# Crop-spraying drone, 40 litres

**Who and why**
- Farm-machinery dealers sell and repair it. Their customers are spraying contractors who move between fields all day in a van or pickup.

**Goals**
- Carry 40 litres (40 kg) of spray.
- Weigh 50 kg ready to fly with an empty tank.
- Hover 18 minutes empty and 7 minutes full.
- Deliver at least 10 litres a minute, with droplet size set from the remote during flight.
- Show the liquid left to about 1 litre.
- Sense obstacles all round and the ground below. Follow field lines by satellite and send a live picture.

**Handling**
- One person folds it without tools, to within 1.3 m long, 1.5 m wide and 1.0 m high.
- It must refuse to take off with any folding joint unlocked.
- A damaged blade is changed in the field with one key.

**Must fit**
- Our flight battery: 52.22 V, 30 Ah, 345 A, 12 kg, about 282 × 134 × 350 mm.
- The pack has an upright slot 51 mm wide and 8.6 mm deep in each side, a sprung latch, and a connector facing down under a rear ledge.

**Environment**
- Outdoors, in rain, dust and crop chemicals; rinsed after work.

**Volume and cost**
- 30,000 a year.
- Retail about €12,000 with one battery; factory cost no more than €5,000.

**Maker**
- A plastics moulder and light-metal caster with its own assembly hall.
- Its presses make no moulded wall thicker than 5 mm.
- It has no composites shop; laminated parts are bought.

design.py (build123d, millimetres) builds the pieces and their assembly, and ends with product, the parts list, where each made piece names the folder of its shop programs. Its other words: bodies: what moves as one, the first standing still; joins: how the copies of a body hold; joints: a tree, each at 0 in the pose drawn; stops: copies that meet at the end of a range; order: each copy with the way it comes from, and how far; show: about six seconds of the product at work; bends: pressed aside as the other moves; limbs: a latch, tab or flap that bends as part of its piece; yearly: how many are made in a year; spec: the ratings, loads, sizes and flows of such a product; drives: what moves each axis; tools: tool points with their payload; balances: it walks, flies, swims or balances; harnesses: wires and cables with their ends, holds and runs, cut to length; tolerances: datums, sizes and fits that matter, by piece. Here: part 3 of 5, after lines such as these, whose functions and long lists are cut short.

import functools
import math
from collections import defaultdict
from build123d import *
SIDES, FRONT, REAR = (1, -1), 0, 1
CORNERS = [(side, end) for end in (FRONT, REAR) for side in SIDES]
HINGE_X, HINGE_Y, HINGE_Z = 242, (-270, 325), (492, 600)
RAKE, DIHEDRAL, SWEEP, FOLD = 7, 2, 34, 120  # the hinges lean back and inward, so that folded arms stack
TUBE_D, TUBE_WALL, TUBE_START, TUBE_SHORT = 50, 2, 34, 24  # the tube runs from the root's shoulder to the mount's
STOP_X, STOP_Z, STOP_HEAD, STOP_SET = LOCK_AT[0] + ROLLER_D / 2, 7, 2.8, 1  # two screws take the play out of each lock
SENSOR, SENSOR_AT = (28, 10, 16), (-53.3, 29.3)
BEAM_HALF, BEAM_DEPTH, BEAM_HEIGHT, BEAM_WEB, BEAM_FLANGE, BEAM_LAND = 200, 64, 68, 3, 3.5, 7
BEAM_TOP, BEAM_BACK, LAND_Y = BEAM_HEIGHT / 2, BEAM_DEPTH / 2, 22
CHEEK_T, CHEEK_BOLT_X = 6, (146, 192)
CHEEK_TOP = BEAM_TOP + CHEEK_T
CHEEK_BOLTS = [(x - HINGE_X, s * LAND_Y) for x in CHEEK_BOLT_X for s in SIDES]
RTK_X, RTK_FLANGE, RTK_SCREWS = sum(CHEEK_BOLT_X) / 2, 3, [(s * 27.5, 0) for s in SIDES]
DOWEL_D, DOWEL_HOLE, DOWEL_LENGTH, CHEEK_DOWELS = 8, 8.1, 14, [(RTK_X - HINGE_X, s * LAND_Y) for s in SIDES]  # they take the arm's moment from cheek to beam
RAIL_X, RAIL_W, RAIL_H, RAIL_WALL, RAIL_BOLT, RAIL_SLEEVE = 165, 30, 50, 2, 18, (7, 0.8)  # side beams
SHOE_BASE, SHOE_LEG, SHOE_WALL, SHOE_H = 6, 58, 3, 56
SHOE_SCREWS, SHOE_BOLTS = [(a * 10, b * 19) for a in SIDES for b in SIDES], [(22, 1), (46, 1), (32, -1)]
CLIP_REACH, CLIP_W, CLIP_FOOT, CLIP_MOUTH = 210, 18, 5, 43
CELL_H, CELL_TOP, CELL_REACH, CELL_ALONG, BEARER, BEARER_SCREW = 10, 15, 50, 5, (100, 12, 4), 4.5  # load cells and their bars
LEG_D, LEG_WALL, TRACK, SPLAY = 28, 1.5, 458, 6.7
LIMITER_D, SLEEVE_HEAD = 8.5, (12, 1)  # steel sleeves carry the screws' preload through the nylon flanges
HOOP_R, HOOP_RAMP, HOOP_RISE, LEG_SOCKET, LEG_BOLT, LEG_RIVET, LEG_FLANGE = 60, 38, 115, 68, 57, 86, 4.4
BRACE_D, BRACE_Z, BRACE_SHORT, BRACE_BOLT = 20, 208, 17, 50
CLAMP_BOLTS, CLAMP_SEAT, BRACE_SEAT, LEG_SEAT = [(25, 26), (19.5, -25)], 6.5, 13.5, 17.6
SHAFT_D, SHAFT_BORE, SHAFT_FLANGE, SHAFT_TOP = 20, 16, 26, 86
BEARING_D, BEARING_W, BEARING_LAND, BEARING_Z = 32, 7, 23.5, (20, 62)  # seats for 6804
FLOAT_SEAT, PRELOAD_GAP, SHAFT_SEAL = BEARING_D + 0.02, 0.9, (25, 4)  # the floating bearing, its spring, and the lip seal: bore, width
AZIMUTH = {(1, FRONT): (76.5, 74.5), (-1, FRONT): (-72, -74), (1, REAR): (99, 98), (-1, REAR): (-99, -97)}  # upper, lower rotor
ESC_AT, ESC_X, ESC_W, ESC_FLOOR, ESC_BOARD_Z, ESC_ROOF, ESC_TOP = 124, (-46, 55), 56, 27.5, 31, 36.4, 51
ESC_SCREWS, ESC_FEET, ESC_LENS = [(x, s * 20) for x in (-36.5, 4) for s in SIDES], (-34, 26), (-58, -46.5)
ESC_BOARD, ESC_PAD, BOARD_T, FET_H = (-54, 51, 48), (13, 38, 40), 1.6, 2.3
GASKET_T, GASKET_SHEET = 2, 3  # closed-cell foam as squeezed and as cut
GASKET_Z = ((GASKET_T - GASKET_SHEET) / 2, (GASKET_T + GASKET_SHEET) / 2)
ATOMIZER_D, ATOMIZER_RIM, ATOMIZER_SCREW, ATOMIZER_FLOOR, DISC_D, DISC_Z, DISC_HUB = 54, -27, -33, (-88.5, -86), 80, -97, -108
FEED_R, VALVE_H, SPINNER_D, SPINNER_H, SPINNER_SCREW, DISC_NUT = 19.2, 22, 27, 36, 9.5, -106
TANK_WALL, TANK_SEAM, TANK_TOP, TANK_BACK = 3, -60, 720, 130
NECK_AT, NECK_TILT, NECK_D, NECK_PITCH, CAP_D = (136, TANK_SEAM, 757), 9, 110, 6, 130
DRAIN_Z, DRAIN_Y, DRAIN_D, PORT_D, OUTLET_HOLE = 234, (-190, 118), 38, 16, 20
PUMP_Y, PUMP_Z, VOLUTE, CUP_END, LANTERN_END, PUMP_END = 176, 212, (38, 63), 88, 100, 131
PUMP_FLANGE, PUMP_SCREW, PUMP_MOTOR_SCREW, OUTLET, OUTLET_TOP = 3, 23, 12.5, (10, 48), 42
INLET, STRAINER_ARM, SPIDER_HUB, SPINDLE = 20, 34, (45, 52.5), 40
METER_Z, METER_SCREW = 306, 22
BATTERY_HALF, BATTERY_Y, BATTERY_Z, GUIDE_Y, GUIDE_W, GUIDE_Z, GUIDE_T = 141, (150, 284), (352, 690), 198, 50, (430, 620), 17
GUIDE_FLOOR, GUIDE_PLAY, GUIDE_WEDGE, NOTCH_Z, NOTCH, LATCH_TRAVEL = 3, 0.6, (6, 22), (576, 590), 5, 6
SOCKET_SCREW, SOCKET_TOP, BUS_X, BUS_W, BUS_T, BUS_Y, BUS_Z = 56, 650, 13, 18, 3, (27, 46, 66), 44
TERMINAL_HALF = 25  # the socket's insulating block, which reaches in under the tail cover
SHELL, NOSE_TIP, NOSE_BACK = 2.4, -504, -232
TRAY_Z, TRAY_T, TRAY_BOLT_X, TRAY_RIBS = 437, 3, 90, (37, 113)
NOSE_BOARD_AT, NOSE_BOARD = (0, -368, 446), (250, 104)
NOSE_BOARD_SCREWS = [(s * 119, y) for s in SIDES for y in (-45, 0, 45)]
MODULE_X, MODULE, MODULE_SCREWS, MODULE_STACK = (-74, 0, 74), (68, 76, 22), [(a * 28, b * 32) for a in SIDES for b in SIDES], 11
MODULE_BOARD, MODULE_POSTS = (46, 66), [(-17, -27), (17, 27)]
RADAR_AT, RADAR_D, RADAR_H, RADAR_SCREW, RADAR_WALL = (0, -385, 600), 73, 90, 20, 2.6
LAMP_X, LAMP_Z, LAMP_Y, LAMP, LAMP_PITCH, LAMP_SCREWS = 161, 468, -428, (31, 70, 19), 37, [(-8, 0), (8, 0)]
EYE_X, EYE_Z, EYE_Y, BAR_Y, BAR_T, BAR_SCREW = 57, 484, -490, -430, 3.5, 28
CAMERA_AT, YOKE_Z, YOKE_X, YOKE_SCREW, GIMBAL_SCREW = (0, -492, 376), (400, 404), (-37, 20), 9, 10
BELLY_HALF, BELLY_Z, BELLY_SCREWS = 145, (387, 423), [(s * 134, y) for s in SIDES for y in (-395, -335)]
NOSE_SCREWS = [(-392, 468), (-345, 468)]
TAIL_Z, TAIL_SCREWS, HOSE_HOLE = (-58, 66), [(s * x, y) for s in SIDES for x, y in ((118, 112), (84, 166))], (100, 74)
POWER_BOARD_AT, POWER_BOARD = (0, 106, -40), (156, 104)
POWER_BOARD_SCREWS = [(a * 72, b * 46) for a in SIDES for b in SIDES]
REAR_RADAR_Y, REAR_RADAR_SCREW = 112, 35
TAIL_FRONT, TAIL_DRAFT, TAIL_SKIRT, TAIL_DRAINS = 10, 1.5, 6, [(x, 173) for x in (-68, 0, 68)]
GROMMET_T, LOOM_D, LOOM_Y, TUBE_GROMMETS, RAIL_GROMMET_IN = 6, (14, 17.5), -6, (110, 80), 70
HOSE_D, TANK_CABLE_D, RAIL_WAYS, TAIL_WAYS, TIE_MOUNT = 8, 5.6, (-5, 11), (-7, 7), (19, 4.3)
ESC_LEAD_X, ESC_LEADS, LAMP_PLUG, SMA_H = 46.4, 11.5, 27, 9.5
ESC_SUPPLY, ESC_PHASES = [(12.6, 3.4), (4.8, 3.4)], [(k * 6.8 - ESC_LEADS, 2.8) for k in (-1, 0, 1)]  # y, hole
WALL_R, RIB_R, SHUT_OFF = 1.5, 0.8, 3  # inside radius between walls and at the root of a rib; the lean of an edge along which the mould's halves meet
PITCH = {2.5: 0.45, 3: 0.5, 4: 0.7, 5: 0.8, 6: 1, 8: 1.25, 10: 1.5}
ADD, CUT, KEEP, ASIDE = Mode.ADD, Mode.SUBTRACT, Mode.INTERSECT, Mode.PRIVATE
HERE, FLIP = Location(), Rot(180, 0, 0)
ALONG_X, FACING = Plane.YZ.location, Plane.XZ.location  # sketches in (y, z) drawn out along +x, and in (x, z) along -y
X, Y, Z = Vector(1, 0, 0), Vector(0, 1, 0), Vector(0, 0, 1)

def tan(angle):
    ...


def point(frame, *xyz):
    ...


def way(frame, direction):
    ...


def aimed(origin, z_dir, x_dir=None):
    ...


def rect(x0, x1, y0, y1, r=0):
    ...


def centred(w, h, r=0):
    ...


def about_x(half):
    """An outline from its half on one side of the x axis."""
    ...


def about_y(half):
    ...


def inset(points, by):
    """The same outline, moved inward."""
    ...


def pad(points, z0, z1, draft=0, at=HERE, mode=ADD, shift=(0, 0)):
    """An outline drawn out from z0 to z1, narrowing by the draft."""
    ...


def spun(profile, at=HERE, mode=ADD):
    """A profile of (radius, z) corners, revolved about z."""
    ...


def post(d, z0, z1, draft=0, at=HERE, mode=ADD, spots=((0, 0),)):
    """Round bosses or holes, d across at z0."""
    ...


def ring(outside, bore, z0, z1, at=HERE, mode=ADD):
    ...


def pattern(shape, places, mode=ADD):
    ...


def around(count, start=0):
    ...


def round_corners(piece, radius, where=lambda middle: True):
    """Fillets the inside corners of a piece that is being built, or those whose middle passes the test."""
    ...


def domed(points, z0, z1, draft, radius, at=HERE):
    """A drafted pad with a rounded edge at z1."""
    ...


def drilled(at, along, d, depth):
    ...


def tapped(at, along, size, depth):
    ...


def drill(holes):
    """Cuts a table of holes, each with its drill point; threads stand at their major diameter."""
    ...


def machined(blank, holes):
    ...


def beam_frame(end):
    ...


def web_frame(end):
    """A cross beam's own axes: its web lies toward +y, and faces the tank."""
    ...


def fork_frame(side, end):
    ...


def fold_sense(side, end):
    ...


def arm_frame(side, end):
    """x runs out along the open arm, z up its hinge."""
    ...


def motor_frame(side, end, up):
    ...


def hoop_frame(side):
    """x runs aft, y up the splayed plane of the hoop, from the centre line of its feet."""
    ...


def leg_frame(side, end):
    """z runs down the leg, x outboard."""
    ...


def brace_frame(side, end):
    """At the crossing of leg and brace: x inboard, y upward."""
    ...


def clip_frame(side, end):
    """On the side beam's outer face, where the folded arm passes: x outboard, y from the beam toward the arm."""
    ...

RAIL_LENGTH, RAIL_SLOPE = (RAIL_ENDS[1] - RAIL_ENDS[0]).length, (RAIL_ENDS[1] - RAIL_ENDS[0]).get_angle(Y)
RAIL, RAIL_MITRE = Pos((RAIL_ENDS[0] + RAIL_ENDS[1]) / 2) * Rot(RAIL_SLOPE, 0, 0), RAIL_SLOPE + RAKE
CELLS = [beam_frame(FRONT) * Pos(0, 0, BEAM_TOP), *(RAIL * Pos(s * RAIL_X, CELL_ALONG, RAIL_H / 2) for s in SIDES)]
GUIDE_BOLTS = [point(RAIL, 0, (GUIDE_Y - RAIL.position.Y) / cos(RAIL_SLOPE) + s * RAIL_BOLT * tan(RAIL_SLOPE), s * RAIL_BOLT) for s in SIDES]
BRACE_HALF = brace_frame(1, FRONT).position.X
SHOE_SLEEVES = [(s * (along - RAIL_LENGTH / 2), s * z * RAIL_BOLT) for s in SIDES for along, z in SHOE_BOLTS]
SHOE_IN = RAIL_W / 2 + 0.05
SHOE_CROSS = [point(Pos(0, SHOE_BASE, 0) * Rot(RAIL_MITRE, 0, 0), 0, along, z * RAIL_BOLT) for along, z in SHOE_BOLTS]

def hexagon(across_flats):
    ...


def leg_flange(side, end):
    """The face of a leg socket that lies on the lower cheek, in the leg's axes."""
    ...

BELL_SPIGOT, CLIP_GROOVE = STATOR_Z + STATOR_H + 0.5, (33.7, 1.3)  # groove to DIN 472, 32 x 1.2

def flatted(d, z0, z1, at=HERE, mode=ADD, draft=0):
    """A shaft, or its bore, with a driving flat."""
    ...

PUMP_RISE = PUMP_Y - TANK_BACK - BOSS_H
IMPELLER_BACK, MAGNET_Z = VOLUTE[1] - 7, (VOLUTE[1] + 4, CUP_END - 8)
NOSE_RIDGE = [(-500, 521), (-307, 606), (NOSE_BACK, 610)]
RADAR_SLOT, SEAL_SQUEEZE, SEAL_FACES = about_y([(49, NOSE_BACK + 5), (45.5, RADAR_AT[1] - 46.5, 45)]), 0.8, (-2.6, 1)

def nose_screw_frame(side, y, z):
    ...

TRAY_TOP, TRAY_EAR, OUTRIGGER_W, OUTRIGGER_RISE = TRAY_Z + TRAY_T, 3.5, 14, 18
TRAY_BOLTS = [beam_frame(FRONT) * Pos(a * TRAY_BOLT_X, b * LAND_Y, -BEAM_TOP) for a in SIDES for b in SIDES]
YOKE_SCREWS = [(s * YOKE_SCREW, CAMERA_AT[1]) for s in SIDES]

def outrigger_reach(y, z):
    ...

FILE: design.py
def tray_moulding():
    """The bracket under the front beam for board, lamps, binocular bar, camera and both covers."""
    y0, top = NOSE_BOARD_AT[1], TRAY_TOP
    outline = about_y([(118, -240, 6), (118, -312, 4), (146, -312, 4), (146, -332, 4), (184, -332, 3), (184, -410, 3), (175, LAMP_Y + BOARD_T, 1),
                       (60, LAMP_Y + BOARD_T), (44, BAR_Y - 1), (15, BAR_Y - 12, 4), (15, CAMERA_AT[1] - 7, 4)])
    board = [(x, y0 + y) for x, y in NOSE_BOARD_SCREWS]
    with BuildPart() as tray:
        pad(outline, TRAY_Z, top, 1)
        for x in MODULE_X:
            pad(centred(MODULE[0] + 1.4, MODULE[1] + 6, 4), top, TRAY_Z, 1, Pos(x, y0), CUT)
        pad(rect(-70, 70, -305, -256, 8), top, TRAY_Z, 1, mode=CUT)
        for bolt in TRAY_BOLTS:
            spot = [(bolt.position.X, bolt.position.Y - 0.3)]
            add(post(17, top - 1, 470, 1, spots=spot, mode=ASIDE) & pad(centred(40, 40), 0, -40, at=bolt, mode=ASIDE))
            add(post(12, TRAY_Z, 470, 1, spots=spot, mode=ASIDE) & pad(centred(40, 40), -4, -40, at=bolt, mode=ASIDE), mode=CUT)
            post(5.2, 470, top, -0.6, mode=CUT, spots=spot)
        post(7, top - 1, NOSE_BOARD_AT[2], 1, spots=board)
        post(2.35, NOSE_BOARD_AT[2], TRAY_Z, 0.5, mode=CUT, spots=board)
        for spots, foot in ((BELLY_SCREWS, BELLY_Z[1] - 2), (YOKE_SCREWS, YOKE_Z[1] + 2.5)):
            post(7.6, TRAY_Z + 1, foot, 0.6, spots=spots)
            post(2.35, foot, foot + 9.5, 0.5, mode=CUT, spots=spots)
            post(4, top, foot + 11.5, 0.6, mode=CUT, spots=spots)
        pad(rect(-38, 38, BAR_Y - 0.36, BAR_Y + 4.2), top - 1, EYE_Z + 8, 0.55)
        for s in SIDES:
            pad(rect(s * TRAY_RIBS[1] - 1.4, s * TRAY_RIBS[1] + 1.4, -421, -245), TRAY_Z + 1, TRAY_Z - 24, 0.6)
            pad(rect(s * TRAY_RIBS[0] - 1.3, s * TRAY_RIBS[0] + 1.3, BAR_Y, -308), TRAY_Z + 1, TRAY_Z - 13, 0.6)
            pad(rect(s * TRAY_RIBS[0] - 1.2, s * TRAY_RIBS[0] + 1.2, y0 - 24, y0 + 24), top - 1, NOSE_BOARD_AT[2], 1)  # backs the board as plugs go in
            pad(rect(s * BAR_SCREW - 3.1, s * BAR_SCREW + 3.1, BAR_Y + 1, BAR_Y + 7.6), top - 1, EYE_Z + 6, 0.55)
            pad(rect(s * 11 - 1.2, s * 11 + 1.2, CAMERA_AT[1] + 6, BAR_Y + 1), top - 1, top + 12, 1)
            pad(rect(s * 141 - 1.2, s * 141 + 1.2, LAMP_Y + 5, -316), top - 1, top + 12, 1)
            pad(rect(s * 78 - 1.2, s * 78 + 1.2, -312, -244), top - 1, top + 10, 1)
            pad(rect(s * LAMP_X - 13, s * LAMP_X + 13, LAMP_Y + BOARD_T - 0.05, LAMP_Y + BOARD_T + TRAY_EAR + 0.28), TRAY_Z, LAMP_Z + 6, 0.52)
            for y, z in NOSE_SCREWS:  # outriggers that the cover's sides are screwed to
                reach, knee = outrigger_reach(y, z), TRAY_Z + OUTRIGGER_RISE
                section = [(178, TRAY_Z), (184, TRAY_Z), (reach, knee), (reach - 0.2, z + 6), (reach - 6, z + 6), (reach - 6.2, knee + 1), (181, top), (178, top)]
                rib = pad([(s * x, h) for x, h in section], -y - OUTRIGGER_W, -y + OUTRIGGER_W, at=FACING, mode=ASIDE)
                add(rib & pad(centred(440, OUTRIGGER_W), TRAY_Z, z + 8, SHUT_OFF, Pos(0, y), ASIDE))
        round_corners(tray, RIB_R, lambda p: p.Z > TRAY_Z - 1 and abs(p.X) < (178 if p.Y > LAMP_Y + 5 else 146))  # not on the plate's edge
    return tray.part


TRAY_HOLES = [*(drilled((s * BAR_SCREW, BAR_Y, EYE_Z), Y, 2.3, 8) for s in SIDES),
              *(drilled((s * LAMP_X + x, LAMP_Y + BOARD_T, LAMP_Z), Y, 3.4, 5) for s in SIDES for x, _ in LAMP_SCREWS),
              *(drilled(point(f, 0, 0, -SHELL), way(f, -Z), 2.3, 8) for s in SIDES for y, z in NOSE_SCREWS for f in [nose_screw_frame(s, y, z)])]


def make_nose_tray():
    return machined(tray_moulding(), TRAY_HOLES)


def tub(outline, rim, floor, draft, edge):
    """A moulded shell from its rim to its floor, with a rounded edge there."""
    for wall, mode in ((0, ADD), (SHELL, CUT)):
        add(domed(inset(outline, wall), rim, floor + math.copysign(wall, rim - floor), draft, edge - wall), mode=mode)


def wells(spots, floor, seat, d, hole):
    """Screw wells from a shell's floor to the face that it is screwed to."""
    inward = math.copysign(1, seat - floor)
    post(d + 4, seat, floor + inward * 1.5, -0.8, spots=spots)
    post(d, seat - inward * 3, floor - inward, -0.8, mode=CUT, spots=spots)
    post(hole, seat, seat - inward * 3, mode=CUT, spots=spots)


def make_belly_cover():
    floor, rim = BELLY_Z
    with BuildPart() as cover:
        tub(about_y([(128, -240, 12), (128, -312, 10), (BELLY_HALF + 100 * tan(SHUT_OFF), -326, 12), (BELLY_HALF, -426, 16)]), rim, floor, 3, 6)
        wells(BELLY_SCREWS, floor, rim - 2, 6.4, 3.3)
        post(4, floor, floor + SHELL, mode=CUT, spots=[(s * 70, y) for s in SIDES for y in (-414, -252)])  # drains
    return cover.part


RADAR_SEAT = beam_frame(FRONT).inverse() * Pos(RADAR_AT)
RADAR_FEET = [(a * SOCKET_SCREW, b * LAND_Y) for a in SIDES for b in SIDES]
RADAR_SCREWS = [(s * RADAR_SCREW, 0) for s in SIDES]


def radar_base_mouths():
    return [pad(rect(-13, 13, 15, 34), BEAM_TOP, BEAM_TOP + 20, 3, mode=ASIDE)]


def radar_cone(wall=0, edge=0):
    return spun([(0, -wall), (38 - wall, -wall, edge), (48.5 - wall, -75), (0, -75)], RADAR_SEAT, ASIDE)


def radar_beam(wall=0):
    return domed(inset(about_y([(46, 24, 6), (42, RADAR_SEAT.position.Y + 22, 6)]), wall), BEAM_TOP, RADAR_SEAT.position.Z - 2 - wall, 1.5, WALL_R + RADAR_WALL - wall)


def radar_base_moulding():
    """A cone under the radar, on a hollow beam that reaches back to the frame and closes the cover's slot."""
    top, y = RADAR_SEAT.position.Z, RADAR_SEAT.position.Y
    with BuildPart() as base:
        pad(rect(-SOCKET_SCREW - 7, SOCKET_SCREW + 7, -30, 30, 5), BEAM_TOP, BEAM_TOP + 4, 2)
        add(radar_beam())
        round_corners(base, WALL_R)
        add(radar_cone() & pad(centred(200, 400), BEAM_TOP, top + 20, mode=ASIDE))
        round_corners(base, RADAR_WALL / 2)
        add(radar_cone(-0.7) & pad(rect(20, 60, y - 22, y + 6), BEAM_TOP, top - 16, 1.5, mode=ASIDE))  # the panel on its side
        for room in (radar_cone(RADAR_WALL, WALL_R), radar_beam(RADAR_WALL)):
            add(room, mode=CUT)
        add(radar_base_mouths(), mode=CUT)
        post(4, top + 3, top - 6, -1, mode=CUT, spots=[(x, y + 0.15) for x, _ in RADAR_SCREWS])
        post(18, top + 3, top - 6, -1, mode=CUT, spots=[(0, y)])
        post(4.5, BEAM_TOP, BEAM_TOP + 4, -1, mode=CUT, spots=RADAR_FEET)
    return base.part


RADAR_MARK = [drilled(point(at, 40, 0, -14), way(at, -X), 4, 0.5) for at in [RADAR_SEAT * Rot(0, 0, -130)]]


def make_radar_base():
    return machined(radar_base_moulding(), RADAR_MARK)


def spine_strip(low, high):
    """What lies between two heights over the cover's ridge."""
    return pad([(y, z + high) for y, z in NOSE_RIDGE] + [(y, z + low) for y, z in NOSE_RIDGE[::-1]], -90, 90, at=ALONG_X, mode=ASIDE)


def make_radar_seal():
    """A sponge apron that closes the cover's slot and shows as a bead round the radar base. It is squeezed between the two."""
    front = point(beam_frame(FRONT), 0, RADAR_SEAT.position.Y + 22, RADAR_SEAT.position.Z - 2).Y + 1
    with BuildPart() as seal:
        add(spine_strip(*SEAL_FACES))
        pad(inset(RADAR_SLOT, -SEAL_SQUEEZE), 530, 620, mode=KEEP)
        pad(rect(-60, 60, NOSE_BACK - 3, 0), 530, 620, mode=CUT)
        add(beam_frame(FRONT) * radar_cone(SEAL_SQUEEZE), mode=CUT)
        pad(about_y([(35.5, front - 6), (35.5, front - 1, 1), (40.3, front - 1, 3.5), (40.3, front + 28, 7)]), 530, 620, mode=CUT)
    return seal.part


def make_radome():
    r = RADAR_D / 2
    with BuildPart() as radome:
        spun([(r + 0.7, 0), (r - 0.9, RADAR_H, 3), (0, RADAR_H), (0, RADAR_H - 2), (r - 2.9, RADAR_H - 2, 1), (r - 1.3, 0)])
    return radome.part


LAMP_EYES = [(0, s * LAMP_PITCH / 2) for s in SIDES]
LAMP_HOLES = [tapped((x, y, 0), Z, 3, 8) for x, y in LAMP_SCREWS]


def lamp_casting():
    width, height, depth = LAMP
    with BuildPart() as lamp:
        pad(centred(width, height, 5), 0, depth, 1.5)
        chamfer(lamp.edges().group_by(Axis.Z)[-1], 1)
        pad(centred(width - 4, height - 4, 3), 0, depth - 2.5, 2.3, mode=CUT)
        for x, y in LAMP_SCREWS:
            pad(rect(*sorted((x * 0.5, x * 1.75)), y - 3.8, y + 3.8, 2), depth - 2, 0, 2)
        post(18, depth - 2.5, depth, -25, mode=CUT, spots=LAMP_EYES)
    return lamp.part


def make_lamp_housing():
    return machined(lamp_casting(), LAMP_HOLES)


def make_binocular_bar():
    """Keeps the two eyes in line."""
    outline = about_y([(EYE_X + 13, -12, 11), (EYE_X + 13, 12, 11), (EYE_X - 14, 15, 20)])
    with BuildPart() as bar:
        pad(outline, 0, BAR_T, 4)
        post(12.1, 0, BAR_T, -5, mode=CUT, spots=[(s * EYE_X, 0) for s in SIDES])
        post(3.2, 0, BAR_T, -5, mode=CUT, spots=[(s * BAR_SCREW, 0) for s in SIDES])
    return bar.part


BRACKET_TOP = 458


def camera_bracket_mouth():
    return pad(rect(-17.5, 17.5, CAMERA_AT[1] + 12, CAMERA_AT[1] + 34), BRACKET_TOP, TRAY_Z - 0.5, 3, mode=ASIDE)


def make_camera_bracket():
    y = CAMERA_AT[1]
    with BuildPart() as bracket:
        tub(rect(-22, 22, y - 20, y + 24, 7), BRACKET_TOP, YOKE_Z[1] + 0.1, 3, 3)
        add(camera_bracket_mouth(), mode=CUT)
        post(3.3, YOKE_Z[1], YOKE_Z[1] + 3, mode=CUT, spots=YOKE_SCREWS)
    return bracket.part


YOKE_EAR = 4


def yoke_moulding():
    """About the camera's axis."""
    (under, over), (left, right) = (z - CAMERA_AT[2] for z in YOKE_Z), YOKE_X
    with BuildPart() as yoke:
        pad(about_y([(22, over + 0.1), (20.5, -21, 19)]), left - 6, right + 6, at=ALONG_X)
        pad([(left - YOKE_EAR - 0.25, over + 0.1), (left - YOKE_EAR + 0.2, -22), (left - 0.4, -22), (left, under, 1), (right, under, 1), (right + 0.45, -22),
             (right + YOKE_EAR - 0.45, -22), (right + YOKE_EAR, over + 0.1)], -30, 30, at=FACING, mode=KEEP)
        post(3.3, over + 1, under, -0.6, mode=CUT, spots=[(x, 0) for x, _ in YOKE_SCREWS])
    return yoke.part


YOKE_HOLES = [drilled((YOKE_X[1] + YOKE_EAR, 0, 0), -X, 4.2, 5), *(drilled((YOKE_X[0] - YOKE_EAR, s * GIMBAL_SCREW, 0), X, 3.4, 5) for s in SIDES)]


def make_camera_yoke():
    return machined(yoke_moulding(), YOKE_HOLES)


# ---------------------------------------------------------------- tail

TAIL_OUTLINE = about_y([(133, TAIL_FRONT, 16), (133, 128, 30), (98, 182, 26)])
TAIL_BOLTS, TAIL_EARS = ([(s * TRAY_BOLT_X, y) for s in SIDES] for y in (LAND_Y, -LAND_Y))


def make_tail_tray():
    """Hangs under the rear beam; carries the power board and the rear radar, and drains at its lowest edge."""
    floor, (_, y0, z0) = TAIL_Z[0], POWER_BOARD_AT
    bosses = [([(x, y0 + y) for x, y in POWER_BOARD_SCREWS], z0), (TAIL_SCREWS, -BEAM_TOP)]
    with BuildPart() as tray:
        tub(TAIL_OUTLINE, -BEAM_TOP, floor, 3, 5)
        for x, y in TAIL_EARS:  # a channel to the beam's other land, and a rib behind it
            pad(about_y([(8.5, 12.3), (8.5, y - 8, 5)]), -BEAM_TOP, floor + 6, 1, Pos(x, 0))
            pad(about_y([(5.6, 10), (5.6, y - 5.1, 3)]), -BEAM_TOP - 3, floor + 5.5, -1, Pos(x, 0), CUT)
            pad(rect(x - 1.3, x + 1.3, 12, 52), floor + 2, -BEAM_TOP - 1, 0.6)
        post(4.5, -BEAM_TOP, -BEAM_TOP - 3, mode=CUT, spots=TAIL_EARS)
        wells(TAIL_BOLTS, floor, -BEAM_TOP, 9, 4.5)
        for x in (-55, 55):
            pad(rect(x - 0.9, x + 0.9, 12.5, 179), floor + 2, floor + 10, 0.6)
        for spots, top in bosses:
            post(6.6, top, floor + 1.5, -0.6, spots=spots)
        round_corners(tray, RIB_R, lambda p: floor + SHELL - 0.1 < p.Z < -BEAM_TOP - 2 and (p.Y > TAIL_FRONT + 1 or abs(abs(p.X) - TRAY_BOLT_X) < 6 and p.Z > floor + 7))  # inside tub and channels
        for spots, top in bosses:
            post(2.35, top, top - 12, 0.5, mode=CUT, spots=spots)
        post(3.8, floor, floor + 9.5, 1, mode=CUT, spots=TAIL_SCREWS)
        post(5, floor, floor + SHELL, mode=CUT, spots=TAIL_DRAINS)
        post(30, floor, floor + SHELL, mode=CUT, spots=[(s * HOSE_HOLE[0], HOSE_HOLE[1]) for s in SIDES])
        post(4.5, floor, floor + SHELL, mode=CUT, spots=[(s * REAR_RADAR_SCREW, REAR_RADAR_Y) for s in SIDES])
    return tray.part


def tail_mouths():
    return [pad(rect(-150, 150, -10, BEAM_BACK + 4.8), -BEAM_TOP - TAIL_SKIRT, BEAM_TOP + 0.5, 3, mode=ASIDE),
            pad(rect(-TERMINAL_HALF - 1.2, TERMINAL_HALF + 1.2, 0, 30), BEAM_TOP, BUS_Z + 0.5, 3, mode=ASIDE)]


def make_tail_cover():
    """A closed roof over the power board and the battery's terminals; its skirt sheds water outside the tray's rim."""
    hem = -BEAM_TOP - TAIL_SKIRT
    with BuildPart() as cover:
        pad(inset(TAIL_OUTLINE, -2.4), hem, SHELL - BEAM_TOP, TAIL_DRAFT)
        pad(inset(TAIL_OUTLINE, -0.6), hem, -BEAM_TOP, TAIL_DRAFT, mode=CUT)
        tub(TAIL_OUTLINE, -BEAM_TOP, TAIL_Z[1], TAIL_DRAFT, 6)
        wells(TAIL_SCREWS, TAIL_Z[1], -BEAM_TOP, 8, 3.3)
        add(tail_mouths(), mode=CUT)
    return cover.part


TAIL_SEAL = about_y([(TERMINAL_HALF - 0.5, BUS_Z - BEAM_TOP - 0.6), (TERMINAL_HALF - 0.5, -0.6), (114, -0.6), (114, 18, 2)])


def make_tail_seal():
    """Foam behind the cover's front wall, pressed on the beam and round the socket's block."""
    with BuildPart() as seal:
        pad(TAIL_SEAL, -GASKET_SHEET, 0)
    return seal.part


def make_rtk_dome():
    """Sits on a rear upper cheek, between its four screws, and has two of its own."""
    with BuildPart() as dome:
        pad(about_x(about_y([(32, 7, 4), (12, 24.5, 20)])), 0, RTK_FLANGE, 2)
        spun([(0, 1), (22, 1), (20, 56, 5), (0, 56)])
        spun([(0, 0), (20, 0), (18, 54, 3), (0, 54)], mode=CUT)
        post(3.4, 0, RTK_FLANGE, mode=CUT, spots=RTK_SCREWS)
    return dome.part


BUS_FOOT = POWER_BOARD_AT[2] + BOARD_T
BUS_LINE = [(0, BUS_Y[0] - 8, BUS_Z + BUS_T / 2), (0, BUS_Y[1], BUS_Z + BUS_T / 2), (0, BUS_Y[1], BUS_FOOT + BUS_T / 2), (0, BUS_Y[2] + 8, BUS_FOOT + BUS_T / 2)]
BUS_BEND, BUS_HOLES = 6, [drilled((0, y, z + BUS_T), -Z, 5.5, BUS_T + 1) for y, z in ((BUS_Y[0], BUS_Z), (BUS_Y[2], BUS_FOOT))]


def make_bus_bar():
    with BuildPart() as bar:
        with BuildLine() as path:
            FilletPolyline(*BUS_LINE, radius=BUS_BEND)
        with BuildSketch(Plane(BUS_LINE[0], x_dir=X, z_dir=Y)):
            Rectangle(BUS_W, BUS_T)
        sweep(path=path.line)
        drill(BUS_HOLES)
    return bar.part


# ---------------------------------------------------------------- boards and modules

MODULE_OUTLINE = centred(*MODULE[:2], 6)
MODULE_WINDOW = about_x(about_y([(30, 26.2, 1), (22.2, 26.2, 4), (22.2, 34, 1)]))
MODULE_GASKET = inset(MODULE_WINDOW, -3.2)  # runs inside the screws
MODULE_SEAT = MODULE_STACK + BOARD_T - GASKET_T
MODULE_VENT = (4.25, 0)  # behind a membrane, it lets the barometer breathe
MODULE_HOLES = [*(tapped((x, y, -GASKET_T), Z, 3, 8) for x, y in MODULE_SCREWS), *(tapped((x, y, MODULE_SEAT), Z, 3, 6) for x, y in MODULE_POSTS)]

def module_casting():
    depth = MODULE[2]
    with BuildPart() as case:
        pad(MODULE_OUTLINE, 0, depth, 2)
        pad(inset(MODULE_WINDOW, -1.5), 0, depth - 2, 2, mode=CUT)
        post(5, 0, -GASKET_T, 3, spots=MODULE_SCREWS)  # they bear on the board, and set the gasket's squeeze
        post(7.5, depth - 1, MODULE_SEAT, 3, spots=MODULE_POSTS)
        pattern(pad(centred(2.4, MODULE[1] - 12, 0.9), depth - 1, depth + 8, 2.5, mode=ASIDE), [Pos(8.5 * k, 0) for k in range(-3, 4)])
        post(5.8, depth + 8, 11, 3, mode=CUT, spots=MODULE_SCREWS)
        post(3.4, depth - 2, depth, 4, mode=CUT, spots=[MODULE_VENT])
    return case.part


def make_module_case():
    return machined(module_casting(), MODULE_HOLES)


def make_module_gasket():
    with BuildPart() as gasket:
        pad(MODULE_GASKET, *GASKET_Z)
        pad(MODULE_WINDOW, *GASKET_Z, mode=CUT)
    return gasket.part


# Bare boards: outline, and holes as (x, y, diameter)
BOARDS = {
    "esc": (about_x([(ESC_BOARD[1], ESC_BOARD[2] / 2, 1), (ESC_X[0] + 4, ESC_BOARD[2] / 2, 1), (ESC_X[0] + 4, 15, 1), (ESC_BOARD[0], 15, 1)]),
            [*((x, y, 3.2) for x, y in ESC_SCREWS), *((ESC_LEAD_X, y, d) for y, d in ESC_SUPPLY + ESC_PHASES)]),
    "nose": (centred(*NOSE_BOARD, 3), [(x, y, 3.2) for x, y in NOSE_BOARD_SCREWS + [(m + x, y) for m in MODULE_X for x, y in MODULE_SCREWS]]),
    "power": (centred(*POWER_BOARD, 3), [*((x, y, 3.2) for x, y in POWER_BOARD_SCREWS), *((s * BUS_X, BUS_Y[2] - POWER_BOARD_AT[1], 5.3) for s in SIDES)]),
    "module": (centred(*MODULE_BOARD, 2), [(x, y, 3.2) for x, y in MODULE_POSTS]),
    "lamp": (centred(LAMP[0] - 1, LAMP[1] - 1, 4.5), [(x, y, 3.2) for x, y in LAMP_SCREWS]),
}


def socket_ref(table, name, side):
    return f"J{2 * list(table).index(name) + 1 + SIDES.index(side)}"


def make_board(kind):
    outline, holes = BOARDS[kind]
    with BuildPart() as board:
        pad(outline, 0, BOARD_T)
        for x, y, d in holes:
            post(d, 0, BOARD_T, mode=CUT, spots=[(x, y)])
    return board.part


# Grommets: an outline or a diameter, and bores as (x, y, diameter)
RAIL_GROMMET = (centred(RAIL_W - 2 * RAIL_WALL + 0.2, RAIL_H - 2 * RAIL_WALL + 0.2, 1), [(0, z, d) for z, d in zip(RAIL_WAYS, (12.7, 7.1))])
TAIL_GROMMET = (40, [(0, y, d) for y, d in zip(TAIL_WAYS, (HOSE_D, TANK_CABLE_D))])


def beam_grommet(end):
    land, flange = BEAM_TOP - BEAM_LAND, BEAM_TOP - BEAM_FLANGE
    return about_x([(BEAM_BACK - BEAM_WEB, land, 2), (15.5, land, 1), (12.5, flange, 1), (-12.5, flange, 1), (-15.5, land, 1), (-24, land, 2)]), [(LOOM_Y, 0, LOOM_D[end])]


def tube_grommet(end):
    return TUBE_D - 2 * TUBE_WALL + 0.2, [(0, 0, LOOM_D[end])]


def make_grommet(outline, bores):
    """Grips the cables, and keeps them off the edges of the section that it sits in."""
    half = GROMMET_T / 2
    with BuildPart() as grommet:
        (pad if isinstance(outline, list) else post)(outline, -half, half)
        for x, y, d in bores:
            post(d, -half, half, mode=CUT, spots=[(x, y)])
    return grommet.part

# ---------------------------------------------------------------- bought parts

HEADS = {"ISO4762": {5: (8.5, 5, 4)},  # head's diameter, height, key
         "ISO7380": {3: (5.7, 1.65, 2), 4: (7.6, 2.2, 2.5), 5: (9.5, 2.75, 3), 6: (10.5, 3.3, 4), 8: (14, 4.4, 5)},
         "ISO10642": {3: (6.72, 1.86, 2), 6: (13.44, 3.72, 4)},
         "TAPPING": {2.9: (5.5, 2.4, 2), 4.2: (8, 3.5, 3)}}
NUTS = {4: (7, 3.2, 5), 5: (8, 4.7, 6.2), 6: (10, 5.2, 7)}  # across flats, hexagon's height, height


def make_screw(standard, d, length):
    head, height, key = HEADS[standard][d]
    neck = -height if standard == "ISO10642" else 0
    crown = {"ISO4762": [(head / 2, height, 0.3)], "ISO10642": []}.get(standard, [(head / 2, 0.15 * height), (0.42 * head, 0.65 * height), (0.25 * head, height)])
    tip = [(0.1 * d, -length), (d / 2, 0.8 * d - length)] if standard == "TAPPING" else [(0.38 * d, -length), (d / 2, 0.12 * d - length)]
    with BuildPart() as screw:
        spun([(0, -length), *tip, (d / 2, neck), (head / 2, 0), *crown, (0, neck + height)])
        pad(hexagon(key), neck + height, neck + 0.45 * height, mode=CUT)
    return screw.part


def make_stop_screw():
    with BuildPart() as screw:
        pad(hexagon(7), 0, STOP_HEAD)
        post(4, -8, 0)
    return screw.part


def make_lock_nut(d):
    flats, body, height = NUTS[d]
    with BuildPart() as nut:
        pad(hexagon(flats), 0, body)
        post(0.94 * flats, body, height, 18)
        post(d, 0, height, mode=CUT)
    return nut.part


def make_ring(outside, bore, z0, z1):
    with BuildPart() as plain:
        ring(outside, bore, z0, z1)
    return plain.part


def make_round(profile):
    with BuildPart() as plain:
        spun(profile)
    return plain.part


def make_block(outline, z0, z1):
    with BuildPart() as plain:
        pad(outline, z0, z1)
    return plain.part


def make_dowel(d, length):
    return make_round([(0, 0), (d / 2 - 0.4, 0), (d / 2, 0.4), (d / 2, length - 0.4), (d / 2 - 0.4, length), (0, length)])


def make_flanged_sleeve(d, bore, length):
    rim, head = SLEEVE_HEAD[0] / 2, SLEEVE_HEAD[1]
    return make_round([(bore / 2, head), (rim - 0.5, head), (rim, head / 2), (rim, 0), (d / 2, 0), (d / 2, 0.2 - length), (d / 2 - 0.2, -length), (bore / 2, -length)])


def make_circlip():
    with BuildPart() as clip:
        ring(CLIP_GROOVE[0], 28, -1.2, 0)
        pad(rect(0, 20, -3, 3), -2, 1, mode=CUT)
    return clip.part


def make_wave_washer(outside, bore, gap):
    return make_ring(outside, bore, 0, gap + 0.1)


def make_shaft_seal():
    """Its lip faces outward, against rain and spray."""
    lip, rim, width = SHAFT_SEAL[0] / 2 - 0.1, BEARING_D / 2 + 0.1, SHAFT_SEAL[1]
    return make_round([(lip + 1, 0), (rim - 0.4, 0), (rim, 0.6), (rim, width), (rim - 1.3, width), (rim - 1.3, 1.4), (lip + 1.6, 1.4), (lip + 1, width), (lip + 0.3, width), (lip, width - 0.8)])


def make_o_ring():
    with BuildPart() as seal:
        Torus(25, 1)
    return seal.part


def make_small_motor(d, height, screws, shaft):
    """A sealed motor's case, standing on its tapped face."""
    with BuildPart() as case:
        spun([(shaft / 2 + 0.05, 0), (d / 2, 0), (d / 2, height, 1.5), (0, height), (0, height - 3), (shaft / 2 + 0.05, height - 3)])
        post(3, 0, 7, mode=CUT, spots=screws)
    return case.part


def make_small_rotor(inside, outside):
    """Its shaft of 5 mm, with a flat."""
    with BuildPart() as rotor:
        post(5, -3, inside - 3.05)
        flatted(5.04, -outside, -3)
    return rotor.part


SPINNER_THREAD = (DISC_NUT + 0.5 - ATOMIZER_FLOOR[1], DISC_NUT - 6 - ATOMIZER_FLOOR[1])


def make_spinner_rotor():
    """Its shaft has a collar, a flat and an M4 end."""
    collar = DISC_Z + 6 - ATOMIZER_FLOOR[1]
    with BuildPart() as rotor:
        post(5, collar, SPINNER_H - 3.05)
        post(7, collar, -0.5)
        flatted(4.96, SPINNER_THREAD[0], collar)
        post(4, *SPINNER_THREAD)
    return rotor.part


def make_drive_magnets():
    with BuildPart() as cup:
        spun([(15.3, MAGNET_Z[0]), (20, MAGNET_Z[0]), (20, CUP_END + 4), (6, CUP_END + 4), (6, CUP_END + 8), (0, CUP_END + 8), (0, CUP_END + 1), (15.3, CUP_END + 1)])
        flatted(5.08, CUP_END, CUP_END + 9, mode=CUT)  # a slip fit, with retaining compound
    return cup.part


def make_impeller_magnet():
    with BuildPart() as magnet:
        post(24, *MAGNET_Z)
        flatted(9.96, *MAGNET_Z, mode=CUT, draft=0.6)
    return magnet.part


def make_outlet_grommet():
    """The strainer's barb squeezes its wall by a sixth."""
    bore, r = PORT_D / 2 - 0.2, OUTLET_HOLE / 2 + 0.2
    return make_round([(bore, 2), (r + 2, 2), (r + 2, 0), (r, 0), (r, -TANK_WALL), (r + 0.5, -TANK_WALL - 0.4), (r - 0.6, -6), (bore, -6)])


def make_filler_strainer():
    """Only its short collar enters the bored mouth of the neck; the basket clears the thick wall below."""
    mouth = NECK_D / 2 - TANK_WALL
    return make_round([(0, -70), (38, -70), (43, -3), (mouth - 0.7, -3), (mouth - 0.7, 0), (mouth + 1.2, 0), (mouth + 1.2, 0.4), (mouth - 1.5, 0.4), (mouth - 1.5, -2.2),
                       (42.2, -2.2), (37.2, -69.2), (0, -69.2)])


def make_drain_plug():
    r = PORT_D / 2
    with BuildPart() as plug:
        spun([(0, 0), (5.5, 0), (5.5, -8), (r - 0.5, -8), (r + 0.8, -TANK_WALL - 0.6), (r + 0.3, -TANK_WALL), (r + 0.3, 0), (10, 0), (10, 4, 1), (4, 5), (3, 7), (0, 7)])
        pattern(post(6, 0.5, 3.5, at=Pos(9.5, 0), mode=ASIDE), around(5, -90))
    return plug.part


def make_sump_strainer():
    """A bowl with a mesh inside, between the tank's outlet and the two pumps; its two sockets have their own O-rings."""
    with BuildPart() as strainer:
        spun([(0, PUMP_Z - 14), (19, PUMP_Z - 14, 3), (19, DRAIN_Z + 16, 3), (0, DRAIN_Z + 16)], Pos(0, PUMP_Y))
        post(26, -STRAINER_ARM, STRAINER_ARM, at=ALONG_X * Pos(PUMP_Y, PUMP_Z))
        spun([(0, DRAIN_Y[1] - PUMP_Y), (11, DRAIN_Y[1] - PUMP_Y), (11, -2), (PORT_D / 2, -2), (PORT_D / 2, 6), (PORT_D / 2 + 0.4, 6), (PORT_D / 2 - 0.5, 9), (0, 9)],
             Pos(0, DRAIN_Y[1], DRAIN_Z) * FACING)
        post(30, PUMP_Z - 10, DRAIN_Z + 12, at=Pos(0, PUMP_Y), mode=CUT)
        post(13, -PUMP_Y, 10 - DRAIN_Y[1], at=FACING * Pos(0, DRAIN_Z), mode=CUT)
        spun(about_x([(7, INLET), (9.7, INLET), (9.93, STRAINER_ARM), (0, STRAINER_ARM)]), ALONG_X * Pos(PUMP_Y, PUMP_Z), CUT)
    return strainer.part


METER_HALF, METER_FOOT, METER_BACK, METER_SOCKET = 60, 12, 56, 12
METER_PORTS = [(s * OUTLET[1], PUMP_RISE - s * OUTLET[0]) for s in SIDES]


def make_flow_meter():
    """Two channels, each in from below and out to the rear, with a port for an air vent on top. Its inlet legs plug onto the pumps' stems, with their own O-rings."""
    stem = PUMP_Z + OUTLET_TOP
    with BuildPart() as meter:
        pad(rect(-METER_HALF, METER_HALF, METER_Z - 16, METER_Z + 16, 5), METER_FOOT, METER_BACK)
        pad(rect(-38, 38, METER_Z, METER_Z + 33, 4), METER_FOOT, METER_FOOT + 4)
        post(4.5, 0, 20, mode=CUT, spots=[(s * METER_SCREW, METER_Z + 26) for s in SIDES])
        post(15, METER_BACK, METER_BACK + 8, spots=[(x, METER_Z) for x, _ in METER_PORTS])
        ring(17, 13, METER_BACK - 9, METER_BACK, Pos(-METER_SCREW, METER_Z), CUT)  # M17 socket
        for s in SIDES:  # M12 sockets
            ring(12, 8.2, s * METER_HALF, s * (METER_HALF - 6), ALONG_X * Pos(METER_Z, PUMP_RISE), CUT)
        post(17, -METER_Z, METER_SOCKET - stem, at=FACING, spots=METER_PORTS)
        post(10.16, METER_SOCKET - stem, -stem - 1, 0.6, FACING, CUT, METER_PORTS)
        post(8, -stem, -METER_Z - 16, at=FACING, mode=CUT, spots=METER_PORTS)
        for x, z in METER_PORTS:
            post(6, z, METER_BACK + 8, mode=CUT, spots=[(x, METER_Z)])
    return meter.part


def make_air_vent():
    """Open while it is dry, so that the tank floods the pump; its float shuts it when the liquid arrives."""
    with BuildPart() as vent:
        spun([(2, -7), (3.5, -7), (4, -6.5), (4, 0), (6.5, 0), (6.5, 18, 2), (0, 18), (0, 0), (2, 0)])
        pad(hexagon(14), 0, 5)
    return vent.part


def make_tie_mount():
    size, height = TIE_MOUNT
    with BuildPart() as mount:
        pad(centred(size, size, 1.5), 0, 1.5)
        pad(centred(7, 9), 1.5, height)
        pad(centred(8, 5), 1.5, 3, mode=CUT)
    return mount.part


CELL_SCREWS = [(BEARER_SCREW * x, CELL_REACH + BEARER_SCREW * y) for s in SIDES for x, y in ((s, 0), (0, s))]


def make_load_cell():
    with BuildPart() as cell:
        pad(rect(-9, 9, -30, CELL_REACH + 8, 2), 0, CELL_H)
        pad(rect(-10, 10, 29, 70), 0, 1, mode=CUT)
        post(5, -10, 10, at=ALONG_X, mode=CUT, spots=[(33, 5.5), (37, 5.5)])
        pad(rect(-9, 9, CELL_REACH - 8, CELL_REACH + 8, 2), CELL_H, CELL_TOP - BEARER[2])
        post(3, 0, CELL_TOP, mode=CUT, spots=CELL_SCREWS)
        for d, z in ((4.5, 0), (8.5, 6)):
            post(d, z, CELL_H, mode=CUT, spots=[(0, s * LAND_Y) for s in SIDES])
    return cell.part


SOCKET_Y = BATTERY_Y[1] + 21


def make_battery_latch(travel=0, play=0):
    """The pack's own sprung bolt, with a lead-in below; a trigger that is squeezed against the handle draws it from both guides. With a travel, the room for it."""
    tip, low, high = GUIDE_Y + GUIDE_W / 2 - NOTCH + 0.5, NOTCH_Z[0] + 1, NOTCH_Z[1] - 0.4
    back, trigger = tip + 20 + travel, GUIDE_Y + travel
    with BuildPart() as latch:
        pad([(tip, high + play), (tip, low + 8 - play), (tip + 5, low - play), (back, low - play), (back, high + play)], 1.5 - BATTERY_HALF - play, BATTERY_HALF - 1.5 + play, at=ALONG_X)
        pad([(back, low - play), (back, high + play), (trigger, high + play), (trigger, BATTERY_Z[1] + 4, 2), (GUIDE_Y - 8, BATTERY_Z[1] + 4, 4), (GUIDE_Y - 8, low - play)],
            -20 - play, 20 + play, at=ALONG_X)
    return latch.part


def make_battery():
    (y0, y1), (z0, z1), half, top = BATTERY_Y, BATTERY_Z, GUIDE_W / 2 + GUIDE_PLAY, GUIDE_Z[1]
    slot = about_y([(half + 10, z0 - 5), (half, z0 + 25), (half, top - GUIDE_WEDGE[1]), (GUIDE_W / 2 - GUIDE_WEDGE[0] + 0.1, top, 4)])
    with BuildPart() as battery:
        pad(rect(-BATTERY_HALF, BATTERY_HALF, y0, y1, 12), z0, z1 - 24)
        chamfer(battery.edges().group_by(Axis.Z)[-1] + battery.edges().group_by(Axis.Z)[0], 6)
        pad(rect(-62, 62, y1 - 30, SOCKET_Y + 17, 8), SOCKET_TOP + 0.5, z1 - 10, 4)
        pad(about_y([(85, z1 - 30), (68, z1 + 10, 10)]), -(y0 + y1) / 2 - 12, -(y0 + y1) / 2 + 12, at=FACING)
        pad(about_y([(64, z1 - 24, 3), (56, z1 - 4, 6)]), -(y0 + y1) / 2 - 13, -(y0 + y1) / 2 + 13, at=FACING, mode=CUT)
        pad(rect(-31, 31, SOCKET_Y - 5.5, SOCKET_Y + 5.5), SOCKET_TOP, SOCKET_TOP + 19, mode=CUT)
        add(make_battery_latch(LATCH_TRAVEL, 0.1), mode=CUT)
        post(14, z1 - 11, z1 - 8.5, spots=[(0, y1 + 5)])
        pattern(pad(rect(-4, 4, y1 - 3, y1 + 1), z0 + 25, z0 + 180, mode=ASIDE), [Pos(18 * k, 0) for k in range(-6, 7)], CUT)
        for s in SIDES:
            pad(slot, 0, GUIDE_T + GUIDE_PLAY, 1, guide_frame(s), CUT)
    return battery.part


def guide_frame(side):
    return aimed((side * (RAIL_X - RAIL_W / 2), GUIDE_Y, 0), X * -side, Y * -side)


def make_battery_socket():
    """In the rear beam's axes; its shrouded blades stand upright, with a lead-in, and float by 1.5 mm. A wall parts its two terminals."""
    upright_axes = beam_frame(REAR).inverse()
    with BuildPart() as socket:
        pad(rect(-40, 40, SOCKET_Y - 8, SOCKET_Y + 8, 3), 620, SOCKET_TOP, at=upright_axes)
        pad(rect(-30, 30, SOCKET_Y - 5, SOCKET_Y + 5, 1), SOCKET_TOP, SOCKET_TOP + 18, at=upright_axes)
        pad(about_y([(41, 600), (41, SOCKET_TOP + 4.5), (27.5, SOCKET_TOP + 18)]), -400, -200, at=upright_axes * FACING, mode=KEEP)
        pad(about_y([(9, 600), (9, SOCKET_TOP + 11.5), (2.5, SOCKET_TOP + 18)]), -50, 50, at=upright_axes * Pos(0, SOCKET_Y) * ALONG_X, mode=KEEP)
        split(bisect_by=Plane.XY.offset(BEAM_TOP), keep=Keep.TOP)
        pad(rect(-SOCKET_SCREW - 7, SOCKET_SCREW + 7, -30, -14, 3), BEAM_TOP, BEAM_TOP + 4)
        pad(rect(-TERMINAL_HALF, TERMINAL_HALF, -20, BUS_Y[0] + 8, 2), BEAM_TOP, BUS_Z)
        pad(rect(-2.5, 2.5, BUS_Y[0] - 8.5, BUS_Y[0] + 8, 1), BUS_Z, BUS_Z + 10)
        post(4.5, BEAM_TOP, BUS_Z, mode=CUT, spots=[(s * SOCKET_SCREW, -LAND_Y) for s in SIDES])
        post(5, BEAM_TOP + 1, BUS_Z, mode=CUT, spots=[(s * BUS_X, BUS_Y[0]) for s in SIDES])
    return socket.part


def make_top_radar():
    with BuildPart() as radar:
        spun([(0, 0), (RADAR_D / 2 - 1.4, 0), (RADAR_D / 2 - 1.55, 8), (26, 8), (26, 22), (0, 22)])
        pad(centred(58, 16, 3), 22, RADAR_H - 6)
        post(3, 0, 7, mode=CUT, spots=RADAR_SCREWS)
    return radar.part


def make_rear_radar():
    with BuildPart() as radar:
        spun(about_x([(36, 58, 6), (0, 58)]), ALONG_X * Pos(0, -54))
        pad(centred(90, 30, 5), 0, -26)
        post(4, 0, -10, mode=CUT, spots=[(s * REAR_RADAR_SCREW, 0) for s in SIDES])
    return radar.part


def make_camera():
    with BuildPart() as camera:
        pad(centred(32, 29, 6), -15, 17, at=FACING)
        chamfer(camera.edges().group_by(Axis.Y)[0], 1.5)
        spun([(0, 16), (8.5, 16), (8.5, 19), (6.5, 19), (5, 17.5), (0, 18.6)], FACING)
        flatted(5.08, 9, 17, Rot(0, -90, 0), CUT)
        post(4, 8, 17, at=ALONG_X, mode=CUT)
    return camera.part


def make_gimbal_motor():
    with BuildPart() as motor:
        spun([(6.05, 0), (21, 0), (21, 12, 1.5), (6.05, 12)])
        post(3, 0, 7, mode=CUT, spots=[(s * GIMBAL_SCREW, 0) for s in SIDES])
    return motor.part


def make_gimbal_rotor():
    with BuildPart() as rotor:
        post(12, 16, -YOKE_X[0] - 1)
        flatted(5.04, 10, 16)
    return rotor.part


def female(d, start, end):
    return {"male": False, "d": d, "pitch": PITCH[d], "from": start, "to": end}


def shaft_thread(male, z0, z1):
    return [{"male": male, "d": SHAFT_D, "pitch": 1, "from": (0, 0, z0), "to": (0, 0, z1)}]


# ---------------------------------------------------------------- layout: where each copy goes, and in which order

SCREWS = {"Cap screw M5x12, thread lock": ("ISO4762", 5, 12), "Cap screw M5x20, thread lock": ("ISO4762", 5, 20),
          "Button screw M3x6": ("ISO7380", 3, 6), "Button screw M3x8, nylon patch": ("ISO7380", 3, 8), "Button screw M3x12, thread lock": ("ISO7380", 3, 12),
          "Button screw M4x10, nylon patch": ("ISO7380", 4, 10), "Button screw M4x12, thread lock": ("ISO7380", 4, 12), "Terminal screw M5x10": ("ISO7380", 5, 10),
          "Bolt M4x20": ("ISO7380", 4, 20), "Bolt M4x35": ("ISO7380", 4, 35), "Bolt M5x45": ("ISO7380", 5, 45), "Lever bolt M6x45": ("ISO7380", 6, 45),
          "Roller bolt M6x80, thread lock": ("ISO10642", 6, 80), "Blade bolt M8x35, thread lock": ("ISO7380", 8, 35),
          "Tapping screw 2.9x9.5": ("TAPPING", 2.9, 9.5), "Tapping screw 2.9x13": ("TAPPING", 2.9, 13),
          "Tapping screw 4.2x13": ("TAPPING", 4.2, 13), "Countersunk screw M3x10, thread lock": ("ISO10642", 3, 10)}
ENDS = ("front", "rear")
ARM_NAMES = {(1, FRONT): "front right", (-1, FRONT): "front left", (1, REAR): "rear right", (-1, REAR): "rear left"}
PLACES, BODIES = defaultdict(list), defaultdict(list)
ORDER, JOINS, JOINTS, STOPS, DRIVES, BENDS, LIMBS = [], [], [], [], [], [], []
GROMMETS = {}  # each one's copy and axes
STOWED, SPIN = {}, {}  # the joint values that lay an arm's blades along it; each rotor's sense


def place(piece, at, body="frame"):
    PLACES[piece].append(at)
    BODIES[body].append(f"{piece}-{len(PLACES[piece])}")
    return BODIES[body][-1]


def put(steps, copies, direction, travel):
    steps.append({"put": copies, "from": direction, "travel": travel} if steps else {"put": copies})


def fit(steps, piece, at, direction=Z, travel=60, body="frame", **joins):
    """Places a copy, which comes from a direction in its own axes, and joins it: glue=copy, press=copy."""
    copy = place(piece, at, body)
    put(steps, [copy], way(at, direction), travel)
    JOINS.extend([copy, other, how] for how, other in joins.items())
    return copy


def fit_group(steps, name, group, direction, travel):
    steps.append({"group": name, "steps": group})
    put(steps, ["@" + name], direction, travel)


def fasten(steps, d, length, seats, body="frame", grip=None, well=0):
    """Screws on seats whose z points away from the work; with a grip, a lock nut on each."""
    screw = next(name for name, size in SCREWS.items() if size[1:] == (d, length))
    for piece, frames in [(screw, seats)] + [(f"Lock nut M{d}", [seat * Pos(0, 0, -(grip or 0)) * FLIP for seat in seats])] * bool(grip):
        alike = defaultdict(list)
        for frame in frames:
            alike[tuple(round(v, 6) for v in way(frame, Z))].append(place(piece, frame, body))
        for direction, copies in alike.items():
            put(steps, copies, direction, length + 2 + well if piece == screw else length - grip + 2)


def seats(frame, spots, z, turn=HERE):
    return [frame * Pos(x, y, z) * turn for x, y in spots]


def hinge(name, on, frame, **words):
    JOINTS.append({"name": name, "type": "hinge", "on": on, "moves": name, "at": frame.position, "axis": way(frame, Z), **words})


def small_drive(steps, name, piece, at, on, rating, rotor_at=None):
    """A bought motor, case and rotor in one step, listed as the drive of its joint."""
    case, rotor = place(piece, at, on), place(piece + " rotor", rotor_at or at, name)
    put(steps, [case, rotor], way(at, Z), 90)
    DRIVES.append({"joint": name, "by": [case, rotor], **dict(zip(("rated", "peak", "speed"), rating))})
    return rotor


def build_frame():
    rear, aft = [], way(RAIL, Y)
    for end, steps in ((FRONT, ORDER), (REAR, rear)):
        fit(steps, "Cross beam", web_frame(end))
        for side in SIDES:
            shoe = web_frame(end) * Pos(side * RAIL_X, BEAM_BACK, 0)
            fit(steps, "Beam shoe", shoe, Y)
            fasten(steps, 5, 12, seats(shoe * FACING, SHOE_SCREWS, BEAM_WEB))
    for side in SIDES:
        steps = []
        rail = fit(steps, "Side beam", RAIL * Pos(side * RAIL_X, 0, 0))
        for end in (FRONT, REAR):
            at = RAIL * Pos(side * RAIL_X, (2 * end - 1) * (RAIL_LENGTH / 2 - RAIL_GROMMET_IN), 0) * FACING
            GROMMETS["rail", side, end] = fit(steps, "Side beam grommet", at, Z * (1 - 2 * end), RAIL_GROMMET_IN + 20, press=rail), at
        put(steps, [place("Beam sleeve", RAIL * Pos(side * RAIL_X, y, z) * ALONG_X) for y, z in SHOE_SLEEVES], X, RAIL_W + 5)
        for bolt in GUIDE_BOLTS:
            fit(steps, "Guide sleeve", guide_frame(side) * Pos(0, bolt.Z), Z, RAIL_W + 5, glue=rail)
        JOINS.extend([rail, f"Beam shoe-{SIDES.index(side) + 1 + 2 * end}", "glue"] for end in (FRONT, REAR))
        fit_group(ORDER, f"side beam {side}", steps, aft, 80)
    fit_group(ORDER, "rear beam", rear, aft, 80)
    for side in SIDES:
        inboard, inner = X * -side, side * (RAIL_X - RAIL_W / 2)
        bolts = [point(web_frame(end), side * (RAIL_X - SHOE_IN - SHOE_WALL), BEAM_BACK + p.Y, p.Z) for end in (FRONT, REAR) for p in SHOE_CROSS]
        fasten(ORDER, 5, 45, [aimed(p, inboard) for p in bolts], grip=2 * (SHOE_IN + SHOE_WALL))
        for end in (FRONT, REAR):
            clip = fit(ORDER, "Arm clip", clip_frame(side, end), X)
            BENDS.append([clip, f"Arm tube {ARM_NAMES[side, end]}-1"])
            STOPS.append({"joint": f"{ARM_NAMES[side, end]} arm", "at": FOLD, "between": BENDS[-1][::-1]})
            put(ORDER, [place("Sleeve nut", aimed(point(clip_frame(side, end), -RAIL_W, s * RAIL_BOLT, 0), inboard)) for s in SIDES], inboard, RAIL_W + 5)
            fasten(ORDER, 5, 20, [aimed(point(clip_frame(side, end), CLIP_FOOT, s * RAIL_BOLT, 0), -inboard) for s in SIDES])
        fit(ORDER, "Battery guide", guide_frame(side))
        fasten(ORDER, 5, 45, [aimed((inner - GUIDE_FLOOR * side, p.Y, p.Z), inboard) for p in GUIDE_BOLTS], grip=RAIL_W + GUIDE_FLOOR, well=GUIDE_T)
    for cell, screw, turn in zip(CELLS, ((4, 12), (4.2, 13), (4.2, 13)), (0, 90, 90)):
        bearer = cell * Pos(0, CELL_REACH, CELL_TOP - BEARER[2] / 2) * Rot(0, 0, turn)
        fit(ORDER, "Load cell", cell)
        fasten(ORDER, *screw, seats(cell, [(0, s * LAND_Y) for s in SIDES], 6))
        fit(ORDER, "Side bearer" if turn else "Tank bearer", bearer)
        fasten(ORDER, 3, 10, seats(bearer, [(s * BEARER_SCREW, 0) for s in SIDES], BEARER[2] / 2 - 0.14))
    for k, side in enumerate(SIDES, 1):
        for frame, beam in zip(tie_frames(side), ("Cross beam-1", f"Side beam-{k}")):
            fit(ORDER, "Tie mount", frame, glue=beam)


def tie_frames(side):
    return CELLS[0] * Pos(side * 112, 0, 0), RAIL * Pos(side * RAIL_X, -150, RAIL_H / 2)


def sensor_frame(side, end):
    return fork_frame(side, end) * Pos(SENSOR_AT[0], -fold_sense(side, end) * SENSOR_AT[1], BEAM_TOP - BEAM_LAND) * FLIP


def build_forks():
    for side, end in CORNERS:
        fork = fork_frame(side, end)
        at = web_frame(end) * Pos(side * (BEAM_HALF - GROMMET_T / 2 + 0.6), 0, 0) * ALONG_X
        GROMMETS["beam", side, end] = fit(ORDER, f"Beam grommet {ENDS[end]}", at, Z * side, 30, glue=f"Cross beam-{end + 1}"), at
        fit(ORDER, "Arm lock sensor", sensor_frame(side, end), X, 30, glue=f"Cross beam-{end + 1}")
        for piece, turn in (("Upper cheek", HERE), ("Lower cheek", FLIP)):
            for seat in seats(fork * turn, CHEEK_DOWELS, CHEEK_TOP - 0.3 - DOWEL_LENGTH):
                fit(ORDER, "Cheek dowel", seat, Z, 15, press=f"Cross beam-{end + 1}")
            steps = []
            cheek = fit(steps, piece, fork * turn)
            fit(steps, "Hinge bush", arm_frame(side, end) * turn, -Z, 20, press=cheek)
            fit_group(ORDER, f"{ARM_NAMES[side, end]} {piece.lower()}", steps, way(fork * turn, Z), 30)
        fasten(ORDER, 5, 12, seats(fork, CHEEK_BOLTS, CHEEK_TOP))
        if end == REAR:
            dome = fork * Pos(RTK_X - HINGE_X, 0, CHEEK_TOP)
            fit(ORDER, "RTK grommet", dome * Pos(0, 0, -CHEEK_T - BEAM_FLANGE), -Z, 12, press="Cross beam-2")
            fit(ORDER, "RTK antenna", dome, glue=f"Upper cheek-{len(PLACES['Upper cheek'])}")
            fit(ORDER, "RTK dome", dome)
            fasten(ORDER, 3, 8, seats(dome, RTK_SCREWS, RTK_FLANGE))


def build_landing_gear():
    for side in SIDES:
        steps = []
        fit(steps, "Landing hoop", hoop_frame(side))
        for end in (FRONT, REAR):
            leg = leg_frame(side, end)
            outward = way(leg, Y) * math.copysign(1, way(leg, Y).Y * (2 * end - 1))
            sleeved = []
            socket = fit(sleeved, f"Leg socket {ARM_NAMES[side, end]}", leg)
            for seat in seats(leg * leg_flange(side, end), CHEEK_BOLTS, LEG_FLANGE):
                fit(sleeved, "Compression limiter", seat, Z, 10, press=socket)
            fit_group(steps, f"{ARM_NAMES[side, end]} leg socket", sleeved, way(leg, -Z), 80)
            fasten(steps, 5, 45, [aimed(point(leg, 0, 0, LEG_BOLT) + outward * LEG_SEAT, outward)], grip=2 * LEG_SEAT)
            fasten(steps, 4.2, 13, [aimed(point(leg, 0, 0, LEG_RIVET) + outward * (LEG_D / 2), outward)])
        fit_group(ORDER, f"landing hoop {side}", steps, way(beam_frame(FRONT), -Z), 40)
        for spots, s in ((CHEEK_BOLTS[:2], -1), (CHEEK_BOLTS[2:], 1)):
            heads = [seat for end in (FRONT, REAR) for seat in seats(fork_frame(side, end) * FLIP, spots, CHEEK_TOP + LEG_FLANGE + SLEEVE_HEAD[1])]
            fasten(ORDER, 5, 20, heads)
            ORDER[-1] = {"put": ORDER[-1]["put"], "path": [way(heads[0], Z) * 22, X * (30 * s * side)]}
    for end in (FRONT, REAR):
        fit(ORDER, "Brace", brace_frame(1, end) * Pos(BRACE_HALF, 0, 0), Z)
        for side in SIDES:
            tee = brace_frame(side, end)
            fit(ORDER, "Brace clamp A", tee, Z, 30)
            fit(ORDER, "Brace clamp B", tee * Rot(0, 180, 0), Z, 30)
            outward = HERE if way(tee, Z).Y * (2 * end - 1) > 0 else FLIP
            for spots, seat, length in ((CLAMP_BOLTS, CLAMP_SEAT, 20), ([(BRACE_BOLT, 0)], BRACE_SEAT, 35)):
                fasten(ORDER, 4, length, [frame * Pos(0, 0, seat) for frame in seats(tee, spots, 0, outward)], grip=2 * seat)


def rotor_name(side, end, up):
    return f"{ARM_NAMES[side, end]} {'upper' if up > 0 else 'lower'} rotor"


def motor_number(side, end, up):
    return 2 * CORNERS.index((side, end)) + SIDES.index(up) + 1


def bell_frame(side, end, up):
    return motor_frame(side, end, up) * Rot(0, 0, up * AZIMUTH[side, end][up < 0])
